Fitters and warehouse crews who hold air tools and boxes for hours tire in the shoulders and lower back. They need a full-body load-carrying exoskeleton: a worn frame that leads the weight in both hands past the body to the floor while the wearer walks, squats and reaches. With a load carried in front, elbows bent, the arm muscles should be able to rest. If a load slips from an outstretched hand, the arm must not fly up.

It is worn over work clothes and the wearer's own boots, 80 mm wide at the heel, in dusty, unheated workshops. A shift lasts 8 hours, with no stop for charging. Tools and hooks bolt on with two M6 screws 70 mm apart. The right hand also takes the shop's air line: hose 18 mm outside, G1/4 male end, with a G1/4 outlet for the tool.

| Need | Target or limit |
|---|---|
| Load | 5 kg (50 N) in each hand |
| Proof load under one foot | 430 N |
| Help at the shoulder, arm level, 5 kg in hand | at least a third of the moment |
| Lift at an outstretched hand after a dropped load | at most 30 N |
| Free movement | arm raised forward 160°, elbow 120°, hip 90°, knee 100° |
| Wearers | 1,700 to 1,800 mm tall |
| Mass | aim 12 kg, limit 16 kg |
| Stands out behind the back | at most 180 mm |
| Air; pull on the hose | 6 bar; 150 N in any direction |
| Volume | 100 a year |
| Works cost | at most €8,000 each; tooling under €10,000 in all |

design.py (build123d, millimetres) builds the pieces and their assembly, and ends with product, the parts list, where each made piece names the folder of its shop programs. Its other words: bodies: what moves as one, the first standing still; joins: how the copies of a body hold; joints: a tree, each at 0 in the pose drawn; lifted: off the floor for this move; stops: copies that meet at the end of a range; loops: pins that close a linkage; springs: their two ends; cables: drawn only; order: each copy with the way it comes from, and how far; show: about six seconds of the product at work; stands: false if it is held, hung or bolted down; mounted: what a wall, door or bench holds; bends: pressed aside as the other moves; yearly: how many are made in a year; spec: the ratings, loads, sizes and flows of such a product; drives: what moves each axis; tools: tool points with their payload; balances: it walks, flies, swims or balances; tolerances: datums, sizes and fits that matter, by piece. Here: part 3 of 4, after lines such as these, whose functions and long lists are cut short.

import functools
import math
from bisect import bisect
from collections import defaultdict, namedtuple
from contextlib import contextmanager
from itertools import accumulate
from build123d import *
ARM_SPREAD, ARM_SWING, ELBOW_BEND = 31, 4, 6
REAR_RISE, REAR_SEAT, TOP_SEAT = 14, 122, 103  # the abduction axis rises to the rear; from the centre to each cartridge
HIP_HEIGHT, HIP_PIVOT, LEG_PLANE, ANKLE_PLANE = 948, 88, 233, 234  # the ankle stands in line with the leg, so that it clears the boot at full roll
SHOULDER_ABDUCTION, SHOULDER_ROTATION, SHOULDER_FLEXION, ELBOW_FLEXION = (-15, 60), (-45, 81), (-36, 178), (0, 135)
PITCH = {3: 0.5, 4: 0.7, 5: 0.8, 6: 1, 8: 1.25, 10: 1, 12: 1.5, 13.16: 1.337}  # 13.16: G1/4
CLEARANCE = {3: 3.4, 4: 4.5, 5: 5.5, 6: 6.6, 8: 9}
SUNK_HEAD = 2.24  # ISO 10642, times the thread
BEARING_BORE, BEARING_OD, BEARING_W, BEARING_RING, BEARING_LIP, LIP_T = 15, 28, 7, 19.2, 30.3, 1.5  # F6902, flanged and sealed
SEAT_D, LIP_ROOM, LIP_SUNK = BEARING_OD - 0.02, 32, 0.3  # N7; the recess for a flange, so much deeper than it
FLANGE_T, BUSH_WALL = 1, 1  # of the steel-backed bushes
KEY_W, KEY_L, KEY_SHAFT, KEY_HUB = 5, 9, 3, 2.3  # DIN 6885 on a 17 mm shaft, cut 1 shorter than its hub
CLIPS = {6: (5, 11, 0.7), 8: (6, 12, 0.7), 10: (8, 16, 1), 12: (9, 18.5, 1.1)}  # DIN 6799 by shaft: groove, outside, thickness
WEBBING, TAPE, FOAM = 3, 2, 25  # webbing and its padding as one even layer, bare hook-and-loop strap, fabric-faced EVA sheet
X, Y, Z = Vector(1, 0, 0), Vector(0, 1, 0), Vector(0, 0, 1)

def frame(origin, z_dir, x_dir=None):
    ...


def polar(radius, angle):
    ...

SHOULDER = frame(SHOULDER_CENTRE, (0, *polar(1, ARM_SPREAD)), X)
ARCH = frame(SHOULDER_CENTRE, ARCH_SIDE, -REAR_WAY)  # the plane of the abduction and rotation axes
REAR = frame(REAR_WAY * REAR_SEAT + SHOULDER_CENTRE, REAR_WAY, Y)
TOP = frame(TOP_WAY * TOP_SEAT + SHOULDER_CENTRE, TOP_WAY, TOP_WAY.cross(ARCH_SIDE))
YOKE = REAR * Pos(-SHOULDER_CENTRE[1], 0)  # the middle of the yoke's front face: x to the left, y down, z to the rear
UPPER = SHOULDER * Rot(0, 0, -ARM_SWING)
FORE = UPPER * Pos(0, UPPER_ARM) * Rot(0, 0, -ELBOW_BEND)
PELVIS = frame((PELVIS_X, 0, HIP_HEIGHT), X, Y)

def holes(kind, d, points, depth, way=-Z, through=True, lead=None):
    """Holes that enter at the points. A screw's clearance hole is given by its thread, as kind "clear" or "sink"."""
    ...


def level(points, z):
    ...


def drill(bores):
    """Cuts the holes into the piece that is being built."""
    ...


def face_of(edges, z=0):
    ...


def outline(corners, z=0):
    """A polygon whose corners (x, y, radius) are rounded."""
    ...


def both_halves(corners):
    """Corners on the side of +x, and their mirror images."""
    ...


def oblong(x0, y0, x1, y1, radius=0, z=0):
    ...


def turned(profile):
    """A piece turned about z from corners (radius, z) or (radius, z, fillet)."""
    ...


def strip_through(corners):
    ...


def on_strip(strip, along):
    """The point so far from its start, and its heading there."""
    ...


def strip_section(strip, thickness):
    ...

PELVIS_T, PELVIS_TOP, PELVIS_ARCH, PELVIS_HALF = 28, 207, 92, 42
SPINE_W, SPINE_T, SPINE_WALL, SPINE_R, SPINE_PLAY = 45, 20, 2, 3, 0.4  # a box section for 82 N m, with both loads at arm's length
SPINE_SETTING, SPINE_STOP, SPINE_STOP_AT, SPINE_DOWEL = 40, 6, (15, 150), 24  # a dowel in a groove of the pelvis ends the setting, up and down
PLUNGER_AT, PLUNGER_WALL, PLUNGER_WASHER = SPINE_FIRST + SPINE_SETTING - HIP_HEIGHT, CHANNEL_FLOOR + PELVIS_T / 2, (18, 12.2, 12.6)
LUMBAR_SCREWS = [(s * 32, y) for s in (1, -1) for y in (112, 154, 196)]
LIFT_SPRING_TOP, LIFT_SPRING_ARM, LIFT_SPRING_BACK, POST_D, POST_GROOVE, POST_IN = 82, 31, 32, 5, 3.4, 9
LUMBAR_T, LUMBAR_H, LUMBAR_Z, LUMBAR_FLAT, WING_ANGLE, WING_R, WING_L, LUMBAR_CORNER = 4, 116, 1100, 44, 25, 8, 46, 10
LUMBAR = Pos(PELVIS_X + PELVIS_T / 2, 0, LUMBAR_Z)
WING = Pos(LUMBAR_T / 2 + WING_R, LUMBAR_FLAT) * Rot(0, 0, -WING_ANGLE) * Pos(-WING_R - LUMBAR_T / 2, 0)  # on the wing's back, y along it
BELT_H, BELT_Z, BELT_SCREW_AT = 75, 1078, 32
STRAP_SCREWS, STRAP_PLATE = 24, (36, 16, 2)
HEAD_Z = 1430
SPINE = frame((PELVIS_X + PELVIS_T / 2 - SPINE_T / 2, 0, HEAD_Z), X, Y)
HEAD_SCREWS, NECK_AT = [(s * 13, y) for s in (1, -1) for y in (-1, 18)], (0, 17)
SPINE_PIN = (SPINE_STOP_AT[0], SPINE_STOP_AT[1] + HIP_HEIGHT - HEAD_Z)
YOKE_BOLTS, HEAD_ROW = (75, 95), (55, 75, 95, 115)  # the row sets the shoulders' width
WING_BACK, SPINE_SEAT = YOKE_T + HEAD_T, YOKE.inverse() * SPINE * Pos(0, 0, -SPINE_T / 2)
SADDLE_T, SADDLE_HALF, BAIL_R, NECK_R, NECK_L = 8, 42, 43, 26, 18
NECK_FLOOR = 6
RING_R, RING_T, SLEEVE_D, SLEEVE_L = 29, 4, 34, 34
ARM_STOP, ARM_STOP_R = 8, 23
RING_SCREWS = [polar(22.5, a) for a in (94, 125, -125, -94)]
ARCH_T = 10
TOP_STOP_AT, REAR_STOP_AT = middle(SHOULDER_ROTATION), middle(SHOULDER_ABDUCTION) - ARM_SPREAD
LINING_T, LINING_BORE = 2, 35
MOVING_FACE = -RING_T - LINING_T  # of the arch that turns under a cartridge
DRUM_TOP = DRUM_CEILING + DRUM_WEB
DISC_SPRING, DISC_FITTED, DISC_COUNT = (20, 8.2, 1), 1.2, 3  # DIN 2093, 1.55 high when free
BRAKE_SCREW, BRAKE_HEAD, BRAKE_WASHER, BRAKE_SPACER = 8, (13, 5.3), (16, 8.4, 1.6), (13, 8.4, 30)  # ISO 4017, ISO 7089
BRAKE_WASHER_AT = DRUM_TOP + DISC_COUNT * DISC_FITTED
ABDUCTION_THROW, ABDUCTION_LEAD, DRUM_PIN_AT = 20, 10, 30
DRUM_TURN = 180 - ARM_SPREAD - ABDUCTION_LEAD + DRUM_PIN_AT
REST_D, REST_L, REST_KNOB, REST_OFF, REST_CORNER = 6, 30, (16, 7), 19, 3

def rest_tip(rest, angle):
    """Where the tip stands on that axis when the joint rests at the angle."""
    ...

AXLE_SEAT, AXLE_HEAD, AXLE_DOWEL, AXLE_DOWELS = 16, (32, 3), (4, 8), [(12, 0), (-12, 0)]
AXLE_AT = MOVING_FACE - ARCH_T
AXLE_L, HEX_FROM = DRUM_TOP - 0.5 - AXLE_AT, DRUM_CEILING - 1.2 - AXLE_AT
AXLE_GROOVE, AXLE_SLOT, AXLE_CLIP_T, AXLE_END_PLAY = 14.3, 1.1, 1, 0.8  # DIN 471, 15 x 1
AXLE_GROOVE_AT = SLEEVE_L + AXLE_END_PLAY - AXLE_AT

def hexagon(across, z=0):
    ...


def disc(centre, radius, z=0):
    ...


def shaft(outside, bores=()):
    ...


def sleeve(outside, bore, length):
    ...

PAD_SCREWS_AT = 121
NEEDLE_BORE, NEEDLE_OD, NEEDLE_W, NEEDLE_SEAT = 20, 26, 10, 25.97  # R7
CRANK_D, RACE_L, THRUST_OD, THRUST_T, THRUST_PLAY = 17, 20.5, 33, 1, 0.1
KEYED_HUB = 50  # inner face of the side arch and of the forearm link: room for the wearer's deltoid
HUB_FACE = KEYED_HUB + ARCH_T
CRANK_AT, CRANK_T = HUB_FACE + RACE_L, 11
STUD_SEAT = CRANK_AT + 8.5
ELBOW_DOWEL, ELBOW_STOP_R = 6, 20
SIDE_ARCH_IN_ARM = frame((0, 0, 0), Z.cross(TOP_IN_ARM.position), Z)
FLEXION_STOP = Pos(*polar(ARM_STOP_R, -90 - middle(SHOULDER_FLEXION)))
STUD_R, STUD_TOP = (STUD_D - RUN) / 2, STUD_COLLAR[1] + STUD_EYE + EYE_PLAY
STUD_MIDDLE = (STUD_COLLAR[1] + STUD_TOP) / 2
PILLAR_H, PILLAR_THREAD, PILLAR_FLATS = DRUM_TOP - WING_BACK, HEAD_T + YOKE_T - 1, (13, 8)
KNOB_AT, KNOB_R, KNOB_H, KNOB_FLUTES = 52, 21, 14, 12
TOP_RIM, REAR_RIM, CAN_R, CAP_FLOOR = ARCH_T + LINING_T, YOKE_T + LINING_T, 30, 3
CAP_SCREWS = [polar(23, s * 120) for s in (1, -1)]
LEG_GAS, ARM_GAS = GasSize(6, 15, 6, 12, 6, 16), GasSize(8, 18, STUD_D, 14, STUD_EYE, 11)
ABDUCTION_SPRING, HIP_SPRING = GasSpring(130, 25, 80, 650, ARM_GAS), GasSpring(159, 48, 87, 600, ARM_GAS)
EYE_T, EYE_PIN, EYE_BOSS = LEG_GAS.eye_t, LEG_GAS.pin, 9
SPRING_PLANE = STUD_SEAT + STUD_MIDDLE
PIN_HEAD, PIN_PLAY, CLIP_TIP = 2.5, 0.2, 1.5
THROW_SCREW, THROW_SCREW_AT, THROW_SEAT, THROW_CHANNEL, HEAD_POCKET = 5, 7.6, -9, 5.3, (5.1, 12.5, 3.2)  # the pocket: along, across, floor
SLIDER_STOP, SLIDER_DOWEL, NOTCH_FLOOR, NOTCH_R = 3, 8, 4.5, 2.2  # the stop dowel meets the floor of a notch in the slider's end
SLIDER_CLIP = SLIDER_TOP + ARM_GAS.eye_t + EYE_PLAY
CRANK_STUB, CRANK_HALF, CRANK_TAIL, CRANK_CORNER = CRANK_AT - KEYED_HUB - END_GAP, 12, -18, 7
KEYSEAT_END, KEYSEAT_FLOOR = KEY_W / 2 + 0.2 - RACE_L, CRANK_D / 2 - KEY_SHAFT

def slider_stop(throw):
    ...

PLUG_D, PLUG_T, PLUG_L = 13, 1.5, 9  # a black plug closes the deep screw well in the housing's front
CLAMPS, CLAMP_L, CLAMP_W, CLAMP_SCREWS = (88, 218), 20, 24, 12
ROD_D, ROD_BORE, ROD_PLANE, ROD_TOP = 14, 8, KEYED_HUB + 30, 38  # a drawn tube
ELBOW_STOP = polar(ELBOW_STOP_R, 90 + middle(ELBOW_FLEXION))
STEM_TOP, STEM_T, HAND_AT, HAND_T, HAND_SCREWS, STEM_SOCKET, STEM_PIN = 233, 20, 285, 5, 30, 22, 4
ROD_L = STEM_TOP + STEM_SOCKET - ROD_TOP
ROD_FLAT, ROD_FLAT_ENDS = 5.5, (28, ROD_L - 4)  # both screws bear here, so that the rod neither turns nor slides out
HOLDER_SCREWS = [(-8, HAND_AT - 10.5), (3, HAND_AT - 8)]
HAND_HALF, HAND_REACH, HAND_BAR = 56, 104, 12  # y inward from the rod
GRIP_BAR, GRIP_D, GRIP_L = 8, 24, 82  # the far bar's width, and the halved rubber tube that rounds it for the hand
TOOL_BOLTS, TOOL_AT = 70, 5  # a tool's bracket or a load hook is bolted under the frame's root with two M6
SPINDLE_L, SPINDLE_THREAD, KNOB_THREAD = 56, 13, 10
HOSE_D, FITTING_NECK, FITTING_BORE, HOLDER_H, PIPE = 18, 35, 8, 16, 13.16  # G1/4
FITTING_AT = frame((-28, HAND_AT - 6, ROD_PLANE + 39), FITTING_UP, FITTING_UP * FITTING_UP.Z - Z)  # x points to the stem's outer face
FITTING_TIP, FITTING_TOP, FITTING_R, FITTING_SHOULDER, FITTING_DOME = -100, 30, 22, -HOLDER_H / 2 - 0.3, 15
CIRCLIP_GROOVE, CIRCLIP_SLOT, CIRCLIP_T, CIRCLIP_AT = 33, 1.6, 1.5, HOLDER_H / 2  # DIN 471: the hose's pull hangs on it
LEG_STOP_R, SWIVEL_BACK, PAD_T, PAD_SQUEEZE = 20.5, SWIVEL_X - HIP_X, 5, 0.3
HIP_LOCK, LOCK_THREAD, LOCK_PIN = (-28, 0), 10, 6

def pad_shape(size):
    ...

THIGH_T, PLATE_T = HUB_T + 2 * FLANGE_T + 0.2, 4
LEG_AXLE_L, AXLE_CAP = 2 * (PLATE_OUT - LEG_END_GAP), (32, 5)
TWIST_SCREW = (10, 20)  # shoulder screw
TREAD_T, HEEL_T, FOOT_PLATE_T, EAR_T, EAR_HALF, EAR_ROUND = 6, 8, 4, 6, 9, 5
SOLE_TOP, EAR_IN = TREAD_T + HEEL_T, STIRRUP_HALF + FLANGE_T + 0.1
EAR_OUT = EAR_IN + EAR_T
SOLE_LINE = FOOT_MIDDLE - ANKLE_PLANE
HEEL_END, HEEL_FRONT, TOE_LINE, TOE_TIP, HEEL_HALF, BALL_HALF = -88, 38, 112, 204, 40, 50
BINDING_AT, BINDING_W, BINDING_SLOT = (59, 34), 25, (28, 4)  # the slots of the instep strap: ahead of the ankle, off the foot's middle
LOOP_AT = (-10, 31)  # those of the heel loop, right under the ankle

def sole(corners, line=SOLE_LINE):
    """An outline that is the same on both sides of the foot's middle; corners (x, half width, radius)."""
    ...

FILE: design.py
def heel_shape():
    heel = outline(sole([(HEEL_END, HEEL_HALF - 2, 34), (HEEL_FRONT, HEEL_HALF, 3)]))
    (x, y), (long, wide) = LOOP_AT, BINDING_SLOT
    return heel.cut(outline(sole([(x - long / 2, y + wide - 1, 2), (x + long / 2, y + wide - 1, 2)])), outline(sole([(-73, 22, 16), (-34, 26, 6)])), outline(sole([(12, 30, 4), (30, 30, 4)])))  # hollows


def make_heel_pad():
    with BuildPart() as heel:
        extrude(heel_shape(), HEEL_T / 2, both=True)
    return heel.part


def tread_shape():
    inner, outer = SOLE_LINE - HEEL_HALF, SOLE_LINE + HEEL_HALF
    return outline([(HEEL_END, inner + 2, 34), (HEEL_FRONT, inner, 3), (HEEL_FRONT, EAR_HALF + 2, 6), (-EAR_OUT - 4, EAR_HALF + 2, 6), (-EAR_OUT - 7, outer - 1, 10), (HEEL_END, outer - 2, 34)])


def make_tread():
    with BuildPart() as tread:
        extrude(tread_shape(), TREAD_T / 2, both=True)
    return tread.part


TOE_HEEL = 82
TOE_PLAN = sole([(TOE_HEEL, 47, 4), (146, BALL_HALF + 4, 80), (TOE_TIP, 34, 36)], 0)
TOE_SIDE = [(TOE_HEEL - 5, 4), (100, 0, 60), (146, 0, 100), (TOE_TIP + 5, 24), (TOE_TIP + 5, 36), (156, 22, 140), (TOE_LINE + 0.3, 20), (TOE_LINE + 0.3, SOLE_TOP), (TOE_HEEL - 5, SOLE_TOP)]


def make_toe_pad():
    with BuildPart() as toe:
        extrude(outline(TOE_PLAN, -1), 50)
        extrude(Plane.XZ * outline(TOE_SIDE), 150, both=True, mode=Mode.INTERSECT)
        for x, top, across in ((98, 10, 29), (127, 16, 31), (152, 18, 30), (177, 22, 21)):  # tread pockets between ribs of 4
            for y in (-across, 0, across):
                extrude(oblong(x - 10.5, y - across / 2 + 2, x + 10.5, y + across / 2 - 2, 3, top), -top - 1, mode=Mode.SUBTRACT)
    return toe.part


# ================================================================ harness
STRAP_W, BELT_FRONT, BELT_SIDE = 38, 143, 190
STRAP_Y, STRAP_SPLAY = 75, 2.5  # at the yoke; from there the straps spread toward the belt
STRAP_PLANE = Pos(0, STRAP_Y, HEAD_Z) * Rot(STRAP_SPLAY, 0, 0) * Pos(0, 0, -HEAD_Z)
BAND_X = SPINE.position.X - SPINE_T / 2 - WEBBING / 2 - 0.5  # the cross band passes behind the spine
STRAP_BACK, STRAP_FRONT = BAND_X + WEBBING, BELT_FRONT - 2 * WEBBING
STRAP_CREST = (YOKE * Pos(0, -46, -1.5 * WEBBING)).position  # from here it runs down the leaning back pad
STRAP_HEEL = STRAP_CREST.Z - (STRAP_CREST.X - STRAP_BACK) / math.tan(math.radians(REAR_RISE))
STRAP = strip_through([(STRAP_FRONT, 1045), (STRAP_FRONT, 1275, 300), (76, 1410, 200), (-48, 1504, 90), (STRAP_CREST.X, STRAP_CREST.Z, 40), (STRAP_BACK, STRAP_HEEL, 40), (STRAP_BACK, 1207)])
# Each shoulder strap runs through a cam buckle on a tab of the belt, and has 80 mm of tail for the spine's setting
BUCKLE_Z, BUCKLE_L, BUCKLE_BAR, TAB_L = 1122, 32, 12, 72
# The belt is set to the wearer's waist by a row of holes at the back, up to 120 shorter a side
BELT_ROW = (14, 54, 94, 134)
BELT_START = (LUMBAR * WING * Pos(-WEBBING / 2, BELT_SCREW_AT - BELT_ROW[0])).position
BELT = strip_through([(BELT_START.X, BELT_START.Y), (BELT_START.X + (BELT_SIDE - BELT_START.Y) * math.tan(math.radians(WING_ANGLE)), BELT_SIDE, 90), (84, BELT_SIDE, 110), (BELT_FRONT, 134, 55), (BELT_FRONT, 3)])
BELT_SCREWS = [(along, s * STRAP_SCREWS / 2) for along in BELT_ROW for s in (1, -1)]  # along the strip, across it
# The flap is sewn to the right half; its loop pile closes on the hook tape of the left one
HOOK_TAPE, HOOK_AT, FLAP_BACK = (50, 100, 1.5), 60, BELT_FRONT + WEBBING
FLAP = strip_through([(FLAP_BACK, -45), (FLAP_BACK, -6, 20), (FLAP_BACK + HOOK_TAPE[2], 6, 20), (FLAP_BACK + HOOK_TAPE[2], 112)])
CHEST_BAND_Z, CHEST_BAND = 1228, (210, 47)
UPPER_CUFF, FORE_CUFF, CUFF_FLAT, CUFF_LAP = (82, 32, WEBBING), (53, 44, WEBBING), 20, 60  # radius, width, thickness; the lap in degrees
# The boot is bound by a hook-and-loop strap through the foot plate's slots, bonded under the plate, and one round the heel, both drawn as worn
BOOT_HALF, INSTEP, HEEL_STRAP_Z = 40, 96, 53
INSTEP_LAP = TAPE + 0.1


def under_plate(slot):
    return both_halves([(BOOT_HALF, 36, 10), (slot + 0.9, 22, 10), (slot + 0.9, SOLE_TOP - TAPE / 2, 1.5 * TAPE)])


INSTEP_STRAP = strip_through([(-12, INSTEP), (BOOT_HALF, INSTEP, 26), *under_plate(BINDING_AT[1]), (-BOOT_HALF, INSTEP + INSTEP_LAP, 28),
                              (BOOT_HALF + INSTEP_LAP, INSTEP + INSTEP_LAP, 26 + INSTEP_LAP), (BOOT_HALF + INSTEP_LAP, 67)])
HEEL_SIDE, HEEL_STRAP_END = BOOT_HALF + TAPE, BINDING_AT[0] + BINDING_W / 2
HEEL_STRAP = strip_through([(HEEL_STRAP_END, HEEL_SIDE), *((HEEL_END, s * HEEL_SIDE, BOOT_HALF) for s in (1, -1)), (HEEL_STRAP_END, -HEEL_SIDE)])
# At heel rise the frame's load hangs on the heel loop, with no leverage. A padded and buckled strap takes it over the front of the ankle, 130 N a side
LOOP_TOP, PADDING = HEEL_STRAP_Z + BINDING_W / 2, 10
HEEL_LOOP = strip_through([(BOOT_HALF, LOOP_TOP), *under_plate(LOOP_AT[1]), (-BOOT_HALF, LOOP_TOP)])
ANKLE_LEAN, ANKLE_RISE, ANKLE_BEND, ANKLE_LAP, ANKLE_BUCKLE, ANKLE_PAD_W, ANKLE_PAD_ARC = 40, 102, 32, 12, 36, 50, 60
ANKLE_STRAP = strip_through([(HEEL_SIDE + TAPE, -ANKLE_LAP), (HEEL_SIDE + TAPE, ANKLE_RISE, ANKLE_BEND), (-HEEL_SIDE, ANKLE_RISE, ANKLE_BEND), (-HEEL_SIDE, ANKLE_BUCKLE - 6)])


def pad_path(flat, angle, radius):
    """Foam that lines a strap: its back lies on y = 0 and curls up at both ends with the radius."""
    r, tail = radius - PADDING / 2, 4
    start = Vector(-flat / 2, radius) + polar(r, 270 - angle) - polar(tail, -angle)
    return (start.X, start.Y), -angle, [tail, (angle, r), flat, (angle, r), tail]


ANKLE_PAD = pad_path(2 * (HEEL_SIDE - ANKLE_BEND) + TAPE, ANKLE_PAD_ARC, ANKLE_BEND - TAPE / 2)
# A pad lines each cuff; the strap plate and its screw heads lie in its window, 6 below the skin
CUFF_PAD_W, CUFF_PAD, FOREARM_PAD = 50, pad_path(CUFF_FLAT, 20, UPPER_CUFF[0] - WEBBING / 2), pad_path(CUFF_FLAT, 36, FORE_CUFF[0] - WEBBING / 2)


def webbing(strip, width, screws=(), thickness=WEBBING):
    with BuildPart() as band:
        extrude(strip_section(strip, thickness), width / 2, both=True)
        drill(screws)
    return band.part


def make_shoulder_strap():
    return webbing(STRAP, STRAP_W)


def make_belt_half():
    places = [(*on_strip(BELT, along), z) for along, z in BELT_SCREWS]
    return webbing(BELT, BELT_H, [b for at, way, z in places for b in holes("clear", 4, [at + (*polar(WEBBING, way + 90), z)], 2 * WEBBING, polar(1, way - 90))])


def make_belt_flap():
    return webbing(FLAP, BELT_H)


def make_chest_band():
    return flat_piece(pad_shape(CHEST_BAND), WEBBING)


def make_instep_strap():
    return webbing(INSTEP_STRAP, BINDING_W, thickness=TAPE)


def make_heel_strap():
    return webbing(HEEL_STRAP, BINDING_W, thickness=TAPE)


def make_heel_loop():
    return webbing(HEEL_LOOP, BINDING_W, thickness=TAPE)


def make_ankle_strap():
    return webbing(ANKLE_STRAP, BINDING_W, thickness=TAPE)


def ankle_tab_shape():
    return oblong(-BINDING_W / 2, -ANKLE_LAP, BINDING_W / 2, ANKLE_BUCKLE + BUCKLE_BAR, 1)


def make_ankle_tab():
    return flat_piece(ankle_tab_shape(), TAPE)


def make_ankle_pad():
    return webbing(ANKLE_PAD, ANKLE_PAD_W, thickness=PADDING)


def pad_window():
    length, width, _ = (size + 1 for size in STRAP_PLATE)
    return oblong(-width / 2, -length / 2, width / 2, length / 2, 5)


def cuff_pad(path):
    with BuildPart() as foam:
        extrude(strip_section(path, PADDING), CUFF_PAD_W / 2, both=True)
        extrude(Plane.XZ * pad_window(), PADDING, both=True, mode=Mode.SUBTRACT)
    return foam.part


def make_cuff_pad():
    return cuff_pad(CUFF_PAD)


def make_forearm_pad():
    return cuff_pad(FOREARM_PAD)


def cuff_path(radius, thickness):
    """Starts at the inner end. It has hooks on one face and loops on the other, so the outer end holds wherever it is drawn tight."""
    lapped = radius + thickness + 0.1
    return (CUFF_FLAT / 2, 2 * radius + thickness / 2), 180, [CUFF_FLAT, (180, radius), CUFF_FLAT, (180, (radius + lapped) / 2), CUFF_FLAT, (CUFF_LAP, lapped)]


def cuff(radius, width, thickness):
    return webbing(cuff_path(radius, thickness), width, holes("clear", 4, [(0, 0, s * STRAP_SCREWS / 2) for s in (1, -1)], thickness, Y), thickness)


def make_upper_cuff():
    return cuff(*UPPER_CUFF)


def make_forearm_cuff():
    return cuff(*FORE_CUFF)


def flat_piece(shape, thickness):
    with BuildPart() as piece:
        extrude(shape, thickness / 2, both=True)
    return piece.part


def screw_pair(x=0):
    return [face_of([Edge.make_circle(CLEARANCE[4] / 2, Plane((x, s * STRAP_SCREWS / 2, 0)))]) for s in (1, -1)]


def strap_plate_shape():
    length, width, _ = STRAP_PLATE
    return oblong(-width / 2, -length / 2, width / 2, length / 2, 5).cut(*screw_pair())


def make_strap_plate():
    return flat_piece(strap_plate_shape(), STRAP_PLATE[2])


def back_pad_shape():
    return outline([(50, 26, 14), (138, 26, 18), (140, -30, 80), (104, -150, 10), (80, -150, 10), (42, -66, 50)]).cut(*screw_pair(PAD_SCREWS_AT))


def make_back_pad():
    return flat_piece(back_pad_shape(), WEBBING)


def tab_shape():
    return oblong(-STRAP_W / 2, -TAB_L, STRAP_W / 2, 0, 1)


def make_buckle_tab():
    return flat_piece(tab_shape(), WEBBING)


# Foam lines each tapered back pad on the shoulder blade; two layers on the lumbar plate bring the hip joints to the frame's hip axis
def back_cushion_shape():
    return outline([(52, -22, 10), (135, -22, 10), (112, -110, 10), (67, -110, 10), (48, -65, 40)])


def make_back_cushion():
    return flat_piece(back_cushion_shape(), PADDING)


def lumbar_core_shape():
    return oblong(2 - LUMBAR_FLAT, 4 - LUMBAR_H / 2, LUMBAR_FLAT - 2, LUMBAR_H / 2 - 4, 6)


def make_lumbar_core():
    return flat_piece(lumbar_core_shape(), FOAM)


def lumbar_cushion_shape():
    return oblong(-70, -LUMBAR_H / 2, 70, LUMBAR_H / 2, 20)


def make_lumbar_cushion():
    return flat_piece(lumbar_cushion_shape(), FOAM)

# ================================================================ bought parts
HEADS = {"ISO7380": {3: (5.7, 1.65), 4: (7.6, 2.2), 5: (9.5, 2.75), 6: (10.5, 3.3), 8: (14, 4.4)}, "ISO4762": {4: (7, 4), 5: (8.5, 5), 6: (10, 6), 8: (13, 8)}}
KEYS = {"ISO7380": {3: 2, 4: 2.5, 5: 3, 6: 4, 8: 5}, "ISO10642": {4: 2.5, 5: 3, 6: 4}, "ISO4762": {4: 3, 5: 4, 6: 5, 8: 6}}


def socket(top, across, depth):
    with BuildSketch(Plane.XY.offset(top), mode=Mode.PRIVATE) as hexagon:
        RegularPolygon(across / 2, 6, major_radius=False)
    return Solid.extrude(hexagon.face(), (0, 0, -depth))


def make_screw(standard, d, length):
    r, tip = d / 2, 0.6 * PITCH[d]
    if standard == "ISO10642":
        top, head = 0, [(r, r - SUNK_HEAD * r), (SUNK_HEAD * r, 0)]
    else:
        wide, top = HEADS[standard][d]
        head = [(r, 0), (wide / 2, 0), *([(wide / 2, top - 0.1 * d), (wide / 2 - 0.1 * d, top)] if standard == "ISO4762" else [(0.44 * wide, 0.5 * top), (0.42 * d, top)])]
    with BuildPart() as screw:
        add(shaft([(r - tip, -length), (r, tip - length), *head]))
        add(socket(top, KEYS[standard][d], 0.35 * d), mode=Mode.SUBTRACT)
    return screw.part


def make_tapping_screw():
    return shaft([(0.3, -13), (1.45, -10.7), (1.45, 0), (2.75, 0), (2.75, 1.4), (1.8, 2.4)])


def make_dowel(d, length):
    return shaft([(0.4 * d, 0), (d / 2, 0.1 * d), (d / 2, length - 0.1 * d), (0.4 * d, length)])


def make_clip(on):
    """It opens toward +x."""
    groove, outside, t = CLIPS[on]
    with BuildPart() as clip:
        add(sleeve(outside, groove, t))
        extrude(outline([(0, -0.42 * groove), (0.45 * groove, -0.42 * groove), (outside / 2, -0.5 * groove), (outside / 2, 0.5 * groove), (0.45 * groove, 0.42 * groove), (0, 0.42 * groove)]), t, mode=Mode.SUBTRACT)
    return clip.part


BALLS = (12.4, 1.9, 5.1)  # drawn as one band round the inner ring: its radius, from, to


def ball_band(root, play=0):
    r, low, high = BALLS
    return [(root, high + play), (r + play, high + play), (r + play, low - play), (root, low - play)]


def make_outer_ring():
    bore, lip = BEARING_RING / 2 + 0.2, BEARING_W - LIP_T
    return turned([(bore, 0), (BEARING_OD / 2, 0), (BEARING_OD / 2, lip), (BEARING_LIP / 2, lip), (BEARING_LIP / 2, BEARING_W), (bore, BEARING_W), *ball_band(bore, 0.05)])


def make_inner_ring():
    return turned([(BEARING_BORE / 2, 0), (BEARING_BORE / 2, BEARING_W), (BEARING_RING / 2, BEARING_W), *ball_band(BEARING_RING / 2), (BEARING_RING / 2, 0)])


def make_disc_spring():
    """As pressed; its rim lies on z = 0."""
    (outside, bore, t), land = DISC_SPRING, 0.6
    rise = DISC_FITTED - t
    return turned([(bore / 2, rise), (outside / 2 - land, 0), (outside / 2, 0), (outside / 2, t), (bore / 2 + land, DISC_FITTED), (bore / 2, DISC_FITTED)])


def make_brake_washer():
    return sleeve(*BRAKE_WASHER)


def make_hex_screw(length):
    r, (across, high) = BRAKE_SCREW / 2, BRAKE_HEAD
    with BuildPart() as screw:
        add(shaft([(r - 0.6, -length), (r, 0.6 - length), (r, 0), (across / 2, 0), (across / 2 + 1.1, 0.8), (across / 2 + 1.1, high - 0.8), (across / 2 - 0.1, high)]))
        extrude(hexagon(across), length, both=True, mode=Mode.INTERSECT)
    return screw.part


POSTS = {"Long post": 18, "Short post": 10}  # from the face that it is screwed into to its groove


def make_spring_post(reach, shoulder=False):
    """The spring's hook lies in its groove, at z = 0. The long post is tightened on a shoulder, which keeps the bending off its thread."""
    r, root, tip, wide, clear = POST_D / 2, POST_GROOVE / 2, -reach - POST_IN, 4.5, 8.5
    body = [(r, -reach), (wide, -reach), (wide, -clear), (r, -clear)] if shoulder else []
    with BuildPart() as post:
        add(shaft([(r - 0.5, tip), (r, tip + 0.5), *body, (r, -1.6), (root, -1.2), (root, 1.2), (r, 1.6), (r, clear), (wide, clear), (wide, 12)]))
        add(socket(12, 3, 2.5), mode=Mode.SUBTRACT)
    return post.part


def make_lock_body():
    r = LOCK_PIN / 2 + 0.05
    with BuildPart() as body:
        add(hexagon_nut(12, 2 * r, 4))
        add(turned([(r, -PLATE_T), (LOCK_THREAD / 2 - 0.5, -PLATE_T), (LOCK_THREAD / 2, 0.5 - PLATE_T), (LOCK_THREAD / 2, 0), (r, 0)]))
    return body.part


def make_lock_pin():
    """Drawn back, in its rest position."""
    r = LOCK_PIN / 2 - 0.02
    return shaft([(r - 0.6, -PLATE_T), (r, 0.6 - PLATE_T), (r, 4), (7, 4), (7, 13, 2), (10, 16, 1), (10, 21, 3)])


NEEDLE_D, CUP_WALL = 2, 1


def make_needle_cup():
    with BuildPart() as cup:
        Cylinder(NEEDLE_OD / 2, NEEDLE_W)
        chamfer(cup.edges().filter_by(GeomType.CIRCLE), CUP_WALL / 2)  # drawn and rolled over
        Cylinder(NEEDLE_OD / 2 - CUP_WALL, NEEDLE_W - 2 * CUP_WALL, mode=Mode.SUBTRACT)
        Cylinder(NEEDLE_BORE / 2 + 0.2 * NEEDLE_D, NEEDLE_W, mode=Mode.SUBTRACT)  # the lips keep the cage in
    return Pos(0, 0, NEEDLE_W / 2) * cup.part


def make_needle_cage():
    """The needles in their cage, as one ring"""
    return Pos(0, 0, CUP_WALL + 0.1) * sleeve(NEEDLE_BORE + 2 * NEEDLE_D - 0.04, NEEDLE_BORE + 0.02, NEEDLE_W - 2 * CUP_WALL - 0.2)


def make_needle_race():
    return sleeve(NEEDLE_BORE, CRANK_D, RACE_L)


def make_thrust_washer():
    return sleeve(THRUST_OD, NEEDLE_OD + 0.2, THRUST_T)


STUD_WASHER = (10, 5.3, 1)  # ISO 7089
BUSHES = {"Leg bush": (15, 9, 23), "Abduction bush": (12, 12, 20), "Swivel bush": (10, 12, 18), "Ankle bush": (10, 7, 18), "Roll bush": (6, 8, 12)}  # bore, length, flange


def make_stud_washer():
    return sleeve(*STUD_WASHER)


def make_spring_pin():
    wall, taper, slot = 0.8, 0.75, 0.48
    with BuildPart() as pin:
        with Locations((0, 0, -STEM_T / 2)):
            Cylinder(STEM_PIN / 2, STEM_T)
            chamfer(pin.edges().filter_by(GeomType.CIRCLE), taper, wall / 2)
            Cylinder(STEM_PIN / 2 - wall, STEM_T, mode=Mode.SUBTRACT)
        with Locations((0, -STEM_PIN / 2, -STEM_T / 2)):
            Box(slot, STEM_PIN, STEM_T, mode=Mode.SUBTRACT)
    return pin.part


# DIN 471: groove, thickness, width of the back, height of the lugs, gap, hole for the pliers and its depth below the centre
CIRCLIPS = {"Circlip": (CIRCLIP_GROOVE, CIRCLIP_T, 3.9, 5.6, 5, 2.5, 18.9), "Axle circlip": (AXLE_GROOVE, AXLE_CLIP_T, 2.2, 3.6, 3.3, 1.7, 8.4)}


def make_circlip(name):
    """Its gap is at -y."""
    groove, t, back, lug, gap, hole, down = CIRCLIPS[name]
    r = groove / 2
    with BuildPart() as ring:
        with BuildSketch():
            with Locations((0, 0.2 * back)):
                Circle(r + 0.8 * back)
            add(oblong(-1.5 * gap, -r - lug, 1.5 * gap, 0))
            Circle(r + lug, mode=Mode.INTERSECT)
            Circle(r, mode=Mode.SUBTRACT)
            add(oblong(-gap / 2, -2 * r, gap / 2, 0), mode=Mode.SUBTRACT)
            with Locations((gap, -down), (-gap, -down)):
                Circle(hole / 2, mode=Mode.SUBTRACT)
        extrude(amount=t)
    return ring.part


def make_cam_buckle(width, t):
    """x forward, y up. The strap runs through behind x = 0; the tab is sewn round the bar ahead of it."""
    with BuildPart() as buckle:
        extrude(outline([(-t - 2, 0, 1), (t + 2, 0, 1), (t + 2, BUCKLE_L - 12, 10), (t + 6, BUCKLE_L, 1), (-t - 2, BUCKLE_L, 1)]), width / 2 + 3.5, both=True)
        for x, top in ((-t, BUCKLE_L), (t, BUCKLE_BAR)):
            extrude(oblong(0, 0, x, top), width / 2 + 0.5, both=True, mode=Mode.SUBTRACT)
        extrude(oblong(t - 1, BUCKLE_BAR + 2, t + 1, BUCKLE_L), width / 2 + 0.5, both=True, mode=Mode.SUBTRACT)  # under the lever
    return buckle.part


def make_hook_tape():
    wide, long, thickness = HOOK_TAPE
    return flat_piece(oblong(-long / 2, -wide / 2, long / 2, wide / 2), thickness)


def make_grip_half():
    """The half on the side of +y, drawn as glued: its bore clings to the bar."""
    w, t, d = GRIP_BAR / 2, HAND_T / 2, GRIP_D
    return flat_piece(disc((0, 0), d / 2).cut(outline([(-d, -d), (d, -d), (d, 0), (w, 0), (w, t), (-w, t), (-w, 0), (-d, 0)])), GRIP_L)


def make_bush(name):
    bore, length, flange = BUSHES[name]
    r, end = bore / 2, FLANGE_T - length
    return turned([(r, end), (r + 0.55, end), (r + BUSH_WALL, end + 0.8), (r + BUSH_WALL, 0), (flange / 2, 0), (flange / 2, FLANGE_T), (r + 0.3, FLANGE_T), (r, FLANGE_T - 0.3)])


def make_key():
    with BuildPart() as key:
        Box(KEY_W, KEY_W, KEY_L, align=(Align.CENTER, Align.CENTER, Align.MIN))
    return key.part


def make_shoulder_screw():
    d, length = TWIST_SCREW
    with BuildPart() as screw:
        add(shaft([(3.25, -13), (4, -12.25), (4, -2.8), (3.1, -2.8), (3.1, 0), (d / 2 - 0.3, 0), (d / 2, 0.3), (d / 2, length), (8, length), (8, length + 6.4), (7.4, length + 7)]))
        add(socket(length + 7, 5, 4.2), mode=Mode.SUBTRACT)
    return screw.part


PLUNGER_THREAD, PLUNGER_PIN, PLUNGER_HEX, THUMB_L = 20, 6, 7, 12


def hexagon_nut(across, bore, height):
    with BuildPart() as nut:
        with BuildSketch():
            RegularPolygon(across / 2, 6, major_radius=False)
            Circle(bore / 2, mode=Mode.SUBTRACT)
        extrude(amount=height)
    return nut.part


def make_plunger_body():
    d, r = 12, PLUNGER_PIN / 2 + 0.05
    tip = 0.6 * PITCH[d]
    with BuildPart() as body:
        add(hexagon_nut(14, 2 * r, PLUNGER_HEX))
        add(turned([(r, -PLUNGER_THREAD), (d / 2 - tip, -PLUNGER_THREAD), (d / 2, tip - PLUNGER_THREAD), (d / 2, 0), (r, 0)]))
    return body.part


def make_plunger_pin():
    r, tip = PLUNGER_PIN / 2 - 0.02, -PLUNGER_THREAD - PLUNGER_PIN
    return shaft([(r - 0.6, tip), (r, tip + 0.6), (r, PLUNGER_HEX), (7, PLUNGER_HEX), (7, 22, 4), (12.5, 25, 2), (12.5, 31, 4)])


def make_rest_screw():
    """Its flat tip is at z = 0."""
    r, (wide, high) = REST_D / 2, REST_KNOB
    with BuildPart() as screw:
        add(shaft([(r - 0.6, 0), (r, 0.6), (r, REST_L), (wide / 2, REST_L), (wide / 2, REST_L + high - 1), (wide / 2 - 1, REST_L + high)]))
        add(socket(REST_L + high, KEYS["ISO4762"][REST_D], r), mode=Mode.SUBTRACT)
    return screw.part


def make_hole_plug():
    return shaft([(2.8, -PLUG_L), (3.35, 1.5 - PLUG_L), (3.35, 0), (PLUG_D / 2, 0), (PLUG_D / 2, PLUG_T, 1)])


def make_thumb_screw():
    return shaft([(2.4, -THUMB_L), (3, 0.6 - THUMB_L), (3, 0), (11.4, 0), (12, 0.6), (12, 4.4), (11.4, 5)])


def make_ball_knob():
    with BuildPart() as knob:
        with Locations((0, 0, 8)):
            Sphere(10)
        split(bisect_by=Plane.XY)
        drill(holes("flat", 6, [(0, 0, 0)], 12, Z))
    return knob.part


HOSE_HEX, HOSE_COLLAR, FERRULE, PIPE_L = (17, 6), (13, 3), (21, 24), 11


def make_hose_end():
    """Its seal lies on z = 0; the barbed tail in the hose isn't drawn."""
    (across, high), (collar, long), r, bore = HOSE_HEX, HOSE_COLLAR, PIPE / 2, FITTING_BORE / 2
    with BuildPart() as end:
        add(hexagon_nut(across, FITTING_BORE, high).moved(Pos(0, 0, -high)))
        add(turned([(bore, -high - long), (collar / 2, -high - long), (collar / 2, 0), (r, 0), (r, PIPE_L - 1), (r - 1, PIPE_L), (bore, PIPE_L)]))
    return end.part


def make_hose_ferrule():
    (wide, length), (collar, long), top = FERRULE, HOSE_COLLAR, -HOSE_HEX[1]
    return turned([(HOSE_D / 2, top - length), (wide / 2, top - length), (wide / 2, top, 1.5), (collar / 2, top), (collar / 2, top - long), (HOSE_D / 2, top - long)])


ALONG_X = frame((0, 0, 0), X, Y)


def gas_spring_eye(size):
    r, root = size.eye_d / 2, size.end - 3
    with BuildPart() as eye:
        extrude(outline([(-r, -r, r), (r / 2, -r, 3), (root, -0.6 * r), (root, 0.6 * r), (r / 2, r, 3), (-r, r, r)]), size.eye_t / 2, both=True)
        add(ALONG_X * shaft([(EYE_BOSS / 2, root), (EYE_BOSS / 2, size.end)]))
        Hole((size.pin + 0.1) / 2)
    return eye.part


def make_gas_spring_tube(spring, eye=True):
    """Its eye, if it has one, is at the origin; it runs along x."""
    size = spring.size
    end, r, bore = size.end + spring.tube_l, size.tube / 2, size.rod / 2 + 0.1
    with BuildPart() as tube:
        add(ALONG_X * turned([(0, size.end), (r - 1.2, size.end), (r, size.end + 1.2), (r, end - 1), (r - 1, end), (bore, end), (bore, size.end + 6), (0, size.end + 6)]))
        if eye:
            add(gas_spring_eye(size))
    return tube.part


def make_gas_spring_rod(spring):
    size = spring.size
    with BuildPart() as rod:
        add(ALONG_X * shaft([(size.rod / 2, size.end), (size.rod / 2, spring.length - spring.stroke - size.end - 8)]))
        add(gas_spring_eye(size))
    return rod.part


# ================================================================ putting it together
PLACES, BODIES, STEPS = defaultdict(list), defaultdict(list), [[]]
JOINS, JOINTS, STOPS, LOOPS, BENDS, SPRINGS, TOOLS = [], [], [], [], [], [], []


def numbers(vector):
    return [round(v, 4) + 0.0 for v in vector]


def pointing(at, way):
    return (at * Pos(way)).position - at.position


class Side:
    """Fits pieces to the left or the right side, at places that are given as on the left. It notes each copy's body, joins and step."""

    def __init__(self, name, sign):
        self.name, self.sign = name, sign

    def mirrored(self, v):
        return Vector(v.X, self.sign * v.Y, v.Z)

    def point(self, at):
        return numbers(self.mirrored(at.position))

    def way(self, at, way):
        return numbers(self.mirrored(pointing(at, way)))

    def axis(self, at, way):
        return numbers(self.mirrored(pointing(at, way)) * self.sign)

    def body(self, name):
        return name if name == "trunk" else f"{self.name} {name}"

    def own(self, piece):
        """The name of a piece that has a left and a right hand."""
        return f"{self.name.capitalize()} {piece}"

    def handed(self, piece):
        """The name of a piece on the left, and of its mirror image on the right."""
        return piece if self.sign > 0 else f"Mirrored {piece.lower()}"

    def place(self, piece, at, body, flip="y"):
        """flip: the piece's axis that the mirror turns round."""
        x, z = (self.mirrored(pointing(at, way)) * (self.sign if flip == name else 1) for name, way in (("x", X), ("z", Z)))
        PLACES[piece].append(frame(self.mirrored(at.position), z, x))
        copy = f"{piece}-{len(PLACES[piece])}"
        BODIES[self.body(body)].append(copy)
        return copy

    def step(self, copies, at, way, travel):
        STEPS[-1].append({"put": copies, **({"from": self.way(at, way), "travel": travel} if STEPS[-1] else {})})

    def fit(self, piece, at, body, way=Z, travel=30, flip="y", **joins):
        """way: where it comes from, in its own axes."""
        copy = self.place(piece, at, body, flip)
        self.step([copy], at, way, travel)
        JOINS.extend([copy, other, kind] for kind, others in joins.items() for other in (others if isinstance(others, list) else [others]))
        return copy

    def work_in(self, piece, at, body, how, flip="y"):
        """For a strap or a sprung ring, which has no straight way in."""
        copy = self.place(piece, at, body, flip)
        STEPS[-1].append({"put": [copy], "in_place": how})
        return copy

    def screws(self, screw, base, points, body, way=Z):
        """way: where their heads look, in the base's axes."""
        self.step([self.place(screw, base * frame(p, way), body) for p in points], base, way, float(screw.split("x")[-1]) + 3)

    @contextmanager
    def group(self, name, at, way, travel):
        STEPS.append([])
        yield
        steps = STEPS.pop()
        STEPS[-1].append({"group": self.body(name), "steps": steps})
        self.step(["@" + self.body(name)], at, way, travel)

    def bearing(self, parts, at, width, housing, still, turning):
        """It comes from +z, and its outer face lies on z = 0."""
        rings = [self.place(ring, at * Pos(0, 0, -width), body) for ring, body in zip(parts, (still, turning))]
        self.step(rings, at, Z, width + 5)
        JOINS.append([rings[0], housing, "press"])

    def bushes(self, bush, at, length, housing, body):
        for s in (1, -1):
            self.fit(bush, at * frame((0, 0, s * length / 2), s * Z), body, Z, 14, press=housing)

    def pin(self, piece, at, d, grip, body):
        """A headed pin through a fork that is centred on z = 0, and its clip."""
        self.fit(piece, at * Pos(0, 0, -grip / 2), body, -Z, grip + 8)
        self.clip(d, at * Pos(0, 0, grip / 2 + PIN_PLAY), body)

    def clip(self, d, at, body):
        self.fit(f"Clip {CLIPS[d][0]}", at * Pos(0, 0, 0.05), body, -X, 15)

    def dowel(self, d, length, at, body, into):
        """It is centred on z = 0, and comes from +z."""
        return self.fit(f"Dowel {d}x{length:g}", at * Pos(0, 0, -length / 2), body, Z, length + 5, press=into)

    def stud_screw(self, top, body, screw="Button screw M5x20"):
        self.fit("Stud washer", top, body, Z, 10)
        self.screws(screw, top, [(0, 0, STUD_WASHER[2])], body)

    def axle_cap(self, at, body, screw, piece="Axle cap"):
        self.fit(piece, at, body, Z, 10)
        self.screws(screw, at, [(0, 0, AXLE_CAP[1])], body)

    def strap_plate(self, at, body, screw):
        """On webbing whose face is at z = 0."""
        self.fit("Strap plate", at * Pos(0, 0, STRAP_PLATE[2] / 2), body, Z, 10)
        self.screws(screw, at, [(0, s * STRAP_SCREWS / 2, STRAP_PLATE[2]) for s in (1, -1)], body)

    def pose(self, **angles):
        return {self.body(name.replace("_", " ")): angle for name, angle in angles.items()}

    def hinge(self, name, on, moves, at, way, span=None, pose=0, stop=None, **more):
        joint = {"name": self.body(name), "type": "hinge", "on": self.body(on), "moves": self.body(moves), "at": self.point(at), "axis": self.axis(at, way), **more}
        if span:
            joint["range"] = [end - pose for end in span]
            STOPS.extend({"joint": joint["name"], "at": end, "between": stop} for end in joint["range"])
        JOINTS.append(joint)

    def slide(self, name, on, moves, at, span, **more):
        JOINTS.append({"name": self.body(name), "type": "slide", "on": self.body(on), "moves": self.body(moves), "at": self.point(at), "axis": self.way(at, X),
                       "range": [round(end, 2) + 0.0 for end in span], **more})

    def gas_spring(self, joint, spring, base, tube_at, rod_at, rod_on, way, travel):
        """Between two points of the base, whose z runs along its pins. Gives the place of its tube."""
        name, run = f"{joint} spring", Vector(rod_at) - Vector(tube_at)
        tube, rod = base * frame(tube_at, Z, run), base * frame(rod_at, Z, -run)
        self.step([self.place(f"{name.capitalize()} {part}", at, f"{name} {part}") for part, at in (("tube", tube), ("rod", rod))], base, way, travel)
        self.slide(name, f"{name} tube", f"{name} rod", tube * Pos(run.length, 0), [spring.length - stroke - run.length for stroke in (spring.stroke, 0)])
        LOOPS.append({"between": [self.body(f"{name} rod"), self.body(rod_on)], "at": self.point(rod), "axis": self.axis(rod, Z)})
        return tube

    def rest_screw(self, name, rest, angle, axis, on):
        """The joint lies on it at that angle. Its own joint counts degrees out from there."""
        tip = rest_tip(rest, angle)
        screw = self.fit("Rest screw", axis * Pos(0, 0, tip), f"{name} rest", Z, rest.hub - tip + 3)
        JOINTS.append({"name": self.body(f"{name} rest"), "type": "screw", "on": self.body(on), "moves": self.body(f"{name} rest"), "at": self.point(axis * Pos(0, 0, rest.hub)),
                       "axis": self.way(axis, Z), "pitch": PITCH[REST_D], "range": [0, rest_turns(rest, angle, rest.hub + PITCH[REST_D])], "comes_out": True})
        return screw

    def coil(self, piece, at, length, on, moves, way, travel, **more):
        copy = self.fit(piece, at, on, way, travel)
        SPRINGS.append({"copy": copy, "from": [self.body(on), self.point(at)], "to": [self.body(moves), self.point(at * Pos(0, 0, length))], **more})
        return copy


LEFT, RIGHT = SIDES = Side("left", 1), Side("right", -1)
FLOOR, ARMS_IN = Location(), -14  # to carry or lift, the wearer draws his arms in so far
WEARER = {"holds_by": "hand"}  # it is the wearer's whole limb that moves and holds these, and the free axes too


def rest_turns(rest, angle, tip=REST_OFF):
    return round(360 * (tip - rest_tip(rest, angle)) / PITCH[REST_D])


def build_trunk():
    fit, screws = LEFT.fit, LEFT.screws
    pelvis = fit("Pelvis", PELVIS, "trunk")
    for side in SIDES:
        side.bushes("Abduction bush", PELVIS * Pos(HIP_PIVOT, 0), PELVIS_T, pelvis, "trunk")
    with LEFT.group("back", FLOOR, X, 60):
        spine = fit("Spine", SPINE, "trunk")
        LEFT.dowel(SPINE_STOP, SPINE_DOWEL, SPINE * Pos(*SPINE_PIN, (SPINE_T - SPINE_DOWEL) / 2), "trunk", spine)
        fit("Spine filler", SPINE * Pos(0, 0, SPINE_WALL - SPINE_T / 2), "trunk", Y, 60)
        fit("Spine head", YOKE, "trunk")
        screws("Button screw M5x30", SPINE, level(HEAD_SCREWS, SPINE_T / 2), "trunk")
        fit("Saddle", SPINE * Pos(0, 0, SPINE_T / 2), "trunk")
        neck_cap = SPINE * Pos(*NECK_AT, SPINE_T / 2 + SADDLE_T - 1)
        fit("Neck cap", neck_cap, "trunk")
        screws("Cap screw M5x45", neck_cap, [(0, 0, NECK_FLOOR)], "trunk")
    with LEFT.group("belt", FLOOR, X, 60):
        lumbar, belts = fit("Lumbar plate", LUMBAR, "trunk"), []
        for side in SIDES:
            belts.append(side.place("Belt half", Pos(0, 0, BELT_Z), "trunk", "z"))
            side.step(belts[-1:], FLOOR, -Z, 110)
            side.strap_plate(LUMBAR * WING * frame((-WEBBING, BELT_SCREW_AT, BELT_Z - LUMBAR_Z), -X, Y), "trunk", "Button screw M4x10")
        fit("Hook tape", frame((BELT_FRONT + (WEBBING + HOOK_TAPE[2]) / 2, HOOK_AT, BELT_Z), X, Y), "trunk", sew=belts[0])
        fit("Belt flap", Pos(0, 0, BELT_Z), "trunk", X, sew=belts[1])
    screws("Countersunk screw M4x12", PELVIS, level(LUMBAR_SCREWS, PELVIS_T / 2 + LUMBAR_T), "trunk")
    seat = PELVIS * frame((0, PLUNGER_AT, -PELVIS_T / 2), -Z)
    fit("Plunger washer", seat, "trunk")
    LEFT.step([LEFT.place(part, seat * Pos(0, 0, PLUNGER_WASHER[2]), "trunk") for part in ("Plunger body", "Plunger pin")], seat, Z, 35)
    return pelvis, lumbar, belts


def build_cartridge(side, name, at, still, turning):
    with side.group(name, at, -Z, SLEEVE_L + 5):
        cartridge = side.fit("Cartridge", at, still)
        for face in (Pos(0, 0, SLEEVE_L), frame((0, 0, LIP_SUNK - RING_T), -Z)):
            side.bearing(("Bearing outer ring", "Bearing inner ring"), at * face, BEARING_W, cartridge, still, turning)
    side.screws("Countersunk screw M4x12", at, level(RING_SCREWS, -RING_T), still, -Z)
    return cartridge


def build_axle(side, at, turn, stop_at, stop_length, arch, body):
    """Gives the stop dowel and the lining."""
    seat, stop = at * Pos(0, 0, AXLE_AT) * Rot(0, 0, turn), at * Rot(0, 0, stop_at)
    axle = side.fit("Pivot axle", seat, body, -Z, AXLE_L + 3, press=arch)
    for x, y in AXLE_DOWELS:
        side.dowel(*AXLE_DOWEL, seat * frame((x, y, AXLE_DOWEL[1] / 2 - AXLE_HEAD[1]), -Z), body, [axle, arch])
    return (side.dowel(ARM_STOP, stop_length, stop * Pos(ARM_STOP_R, 0, AXLE_AT + stop_length / 2 - 0.3), body, arch),
            side.fit("Brake lining", stop * Pos(0, 0, MOVING_FACE), body, Z, AXLE_L, glue=arch))


def build_drum(side, piece, at, turn, rim, hub, still, turning):
    side.work_in("Axle circlip", at * Pos(0, 0, AXLE_AT + AXLE_GROOVE_AT + 0.05), turning, "opened")
    side.fit("Brake lining", at * Pos(0, 0, rim - LINING_T), still, Z, 40, glue=hub)
    drum = side.fit(piece, at * Rot(0, 0, turn), turning, Z, 40)
    for k in range(DISC_COUNT):
        over = k % 2
        side.fit("Disc spring", at * frame((0, 0, DRUM_TOP + (k + over) * DISC_FITTED), -Z if over else Z), turning, -Z if over else Z, 10)
    side.fit("Brake washer", at * Pos(0, 0, BRAKE_WASHER_AT), turning, Z, 10)
    return drum


def build_knob(side, at, screw, body):
    head = side.fit(screw, at * Pos(0, 0, BRAKE_WASHER_AT + BRAKE_WASHER[2]), body, Z, 55)
    side.fit("Brake knob", at * Pos(0, 0, KNOB_AT), body, Z, 10, glue=head)


ARM_DOWEL, TOP_DOWEL = 20, 16


def build_abduction_spring(side, drum):
    pillar, pin = YOKE * Pos(YOKE_BOLTS[0], 0, WING_BACK), drum * Pos(*polar(ABDUCTION_THROW, -DRUM_PIN_AT), DRUM_TOP)
    seats = (pillar * Pos(0, 0, PILLAR_H), "trunk"), (pin, "rear arch")
    for seat, body in seats:
        side.fit("Spring stud", seat, body, Z, 10)
    tube = side.gas_spring("abduction", ABDUCTION_SPRING, REAR, *((REAR.inverse() * seat * Pos(0, 0, STUD_MIDDLE)).position for seat, _ in seats), "rear arch", Z, 20)
    side.hinge("abduction spring eye", "trunk", "abduction spring tube", tube, Z)
    for seat, body in seats:
        side.stud_screw(seat * Pos(0, 0, STUD_TOP), body)


def build_shoulder(side):
    yoke, drum = side.fit("Yoke arm", REAR, "trunk", -Z), REAR * Rot(0, 0, DRUM_TURN)
    side.screws("Button screw M8x25", YOKE, [(YOKE_BOLTS[1], 0, WING_BACK)], "trunk")
    side.fit("Spring pillar", YOKE * Pos(YOKE_BOLTS[0], 0, WING_BACK), "trunk", Z, PILLAR_THREAD + 3)
    rear = build_cartridge(side, "rear cartridge", REAR, "trunk", "rear arch")
    with side.group("arches", REAR, -Z, AXLE_L):
        rear_arch = side.fit(side.own("rear arch"), ARCH, "rear arch")
        top = build_cartridge(side, "top cartridge", TOP, "rear arch", "side arch")
        rear_stop, rear_lining = build_axle(side, REAR, DRUM_TURN, REAR_STOP_AT, ARM_DOWEL, rear_arch, "rear arch")
        with side.group("outer arch", TOP, -Z, AXLE_L):
            side_arch = side.fit(side.own("side arch"), SHOULDER * SIDE_ARCH_IN_ARM, "side arch")
            top_stop, top_lining = build_axle(side, TOP, 0, TOP_STOP_AT, TOP_DOWEL, side_arch, "side arch")
            flexion_stop = side.dowel(ARM_STOP, ARM_DOWEL, SHOULDER * FLEXION_STOP * Pos(0, 0, KEYED_HUB + ARM_DOWEL / 2), "side arch", side_arch)
        top_cap = build_drum(side, "Top cap", TOP, 0, TOP_RIM, rear_arch, "rear arch", "side arch")
        build_knob(side, TOP, "Hex screw M8x20", "side arch")
    build_drum(side, "Rear drum", REAR, DRUM_TURN, REAR_RIM, yoke, "trunk", "rear arch")
    build_abduction_spring(side, drum)
    side.fit("Rear cap", drum * Pos(0, 0, DRUM_TOP), "rear arch", Z, 40)
    side.screws("Button screw M3x8", drum, level(CAP_SCREWS, DRUM_TOP + CAP_FLOOR), "rear arch")
    side.fit("Brake spacer", drum * Pos(0, 0, BRAKE_WASHER_AT + BRAKE_WASHER[2]), "rear arch", Z, 40)
    build_knob(side, drum * Pos(0, 0, BRAKE_SPACER[2]), "Hex screw M8x50", "rear arch")
    side.hinge("shoulder abduction", "trunk", "rear arch", REAR, -Z, SHOULDER_ABDUCTION, ARM_SPREAD, [rear_stop, yoke], holds_by=[rear_lining, rear],
               after=side.pose(shoulder_rotation=0, shoulder_flexion=60, elbow=0))  # the hanging arm would meet the hip
    side.hinge("shoulder rotation", "rear arch", "side arch", TOP, -Z, SHOULDER_ROTATION, 0, [top_stop, top], holds_by=[top_lining, top],
               after=side.pose(shoulder_abduction=0, shoulder_flexion=0, elbow=0))
    return side_arch, flexion_stop, top_cap


def build_crank(side, piece, throw, screw, at, link, body):
    """at: its x points to the slider."""
    for s in (-1, 1):
        side.bearing(("Needle cup", "Needle cage"), at * frame((0, 0, HUB_FACE + RACE_L / 2 + s * NEEDLE_W), s * Z), NEEDLE_W, link, "upper arm", body)
    side.fit("Needle race", at * Pos(0, 0, HUB_FACE), body, Z, RACE_L + 5)
    side.fit("Thrust washer", at * Pos(0, 0, CRANK_AT - THRUST_T), body, Z, 10)
    lever = at * Pos(0, 0, CRANK_AT)
    with side.group(piece.lower(), at, Z, CRANK_STUB + 5):
        crank_copy = side.fit(piece, lever, body)
        side.fit(screw, lever * frame((THROW_SEAT, 0, THROW_SCREW_AT), -X, Z), body, X, 15)
        side.fit("Spring slider", lever * Pos(throw, 0), body, X, 25)
        side.dowel(SLIDER_STOP, SLIDER_DOWEL, lever * Pos(slider_stop(throw), 0, SLIDER_DOWEL / 2), body, crank_copy)
    side.fit("Thrust washer", at * Pos(0, 0, HUB_FACE), body, -Z, 15)


def build_keys(side, at, body, cap_piece):
    for s in (1, -1):
        side.fit("Key", at * Pos(0, s * (KEYSEAT_FLOOR + KEY_W / 2), KEYED_HUB + (ARCH_T - KEY_L) / 2), body, -Z, 15)
    side.axle_cap(at * frame((0, 0, KEYED_HUB), -Z), body, "Countersunk screw M6x16", cap_piece)


def build_arm_spring(side, joint, spring, anchor, crank_pin, crank_body):
    """The tube is pinned on the link, and the rod on the crank's slider."""
    side.fit("Spring stud", UPPER * Pos(*anchor, STUD_SEAT), "upper arm", Z, 10)
    rod_at = (UPPER.inverse() * crank_pin * Pos(0, 0, SPRING_PLANE)).position
    tube = side.gas_spring(joint, spring, UPPER, (*anchor, SPRING_PLANE), rod_at, crank_body, Z, 20)
    side.hinge(f"{joint} spring eye", "upper arm", f"{joint} spring tube", tube, Z)
    side.clip(ARM_GAS.pin, crank_pin * Pos(0, 0, CRANK_AT + SLIDER_CLIP), crank_body)
    side.stud_screw(UPPER * Pos(*anchor, STUD_SEAT + STUD_TOP), "upper arm")


def build_cuff(side, piece, lining, limb, down, face, body):
    loop = side.fit(piece, limb * frame((0, down, face), Y, X), body, Y, 10, "z")
    side.strap_plate(limb * frame((0, down, face - WEBBING), -Z, X), body, "Button screw M4x12")
    return loop, side.fit(lining, limb * frame((0, down, face - WEBBING), Y, X), body, Y, 10, "z", glue=loop)


HOSE_END = FORE * FITTING_AT * Pos(0, 0, FITTING_TIP)

def build_forearm(side):
    link = side.fit("Forearm link", FORE * Pos(0, 0, KEYED_HUB + ARCH_T / 2), "forearm", flip="z")
    stop = side.dowel(ELBOW_DOWEL, ARM_DOWEL, FORE * Pos(*ELBOW_STOP, KEYED_HUB + ARM_DOWEL / 2), "forearm", link)
    along_rod = lambda y: FORE * frame((0, y, ROD_PLANE), -Y, X)
    for clamp, y in zip(("Rod clamp", "Wrist clamp"), CLAMPS):
        side.fit(clamp, along_rod(y), "forearm", Y, 10, "x")
        side.screws("Button screw M4x16", FORE, [(0, y + s * CLAMP_SCREWS / 2, KEYED_HUB) for s in (1, -1)], "forearm", -Z)
    with side.group("hand", FORE, Y, STEM_TOP - ROD_TOP + 5):
        stem_at = FORE * Pos(0, 0, ROD_PLANE)
        stem = side.fit("Hand stem", stem_at, "forearm", flip="x")
        side.fit("Hand rod", along_rod(STEM_TOP + STEM_SOCKET), "forearm", Z, flip="x", glue=stem)
        side.fit("Spring pin", stem_at * Pos(0, STEM_TOP + STEM_SOCKET / 2, STEM_T / 2), "forearm", Z, STEM_T + 5, press=stem)
        side.fit("Wrist ring", along_rod(STEM_TOP - PAD_T / 2), "forearm", Z, ROD_L, glue=stem)
        hand_at = stem_at * frame((0, HAND_AT, 0), Y, X)
        hand = side.fit("Hand frame", hand_at, "forearm", flip="x")
        side.screws("Button screw M6x16", hand_at, [(s * HAND_SCREWS / 2, 0, HAND_T) for s in (1, -1)], "forearm")
        for s in (1, -1):
            side.fit("Grip half", hand_at * frame((0, HAND_REACH - GRIP_BAR / 2, HAND_T / 2), X, s * Y), "forearm", Y, 15, "z", glue=hand)
        TOOLS.append({"on": hand, "at": side.point(hand_at * Pos(0, TOOL_AT, HAND_T)), "payload_kg": 5})
    on_rod = ROD_PLANE + ROD_FLAT
    side.fit("Thumb screw", FORE * Pos(0, CLAMPS[0], on_rod + THUMB_L), "forearm", Z, 15)
    side.fit("Lock spindle", FORE * Pos(0, CLAMPS[1], on_rod), "forearm", Z, 15)
    side.fit("Ball knob", FORE * Pos(0, CLAMPS[1], on_rod + SPINDLE_L), "forearm", Z, 15)
    if side is RIGHT:
        side.fit("Hose holder", FORE * FITTING_AT, "forearm", -X, 10)
        side.screws("Button screw M5x30", FORE, level(HOLDER_SCREWS, ROD_PLANE - STEM_T / 2), "forearm", -Z)
        side.fit("Hose fitting", FORE * FITTING_AT, "forearm", -Z, FITTING_TOP + HOLDER_H, "x")
        side.work_in("Circlip", FORE * FITTING_AT * Pos(0, 0, CIRCLIP_AT + 0.05), "forearm", "opened")
        side.step([side.place(part, HOSE_END, "forearm") for part in ("Hose end", "Hose ferrule")], HOSE_END, -Z, PIPE_L + 5)
    return link, stop
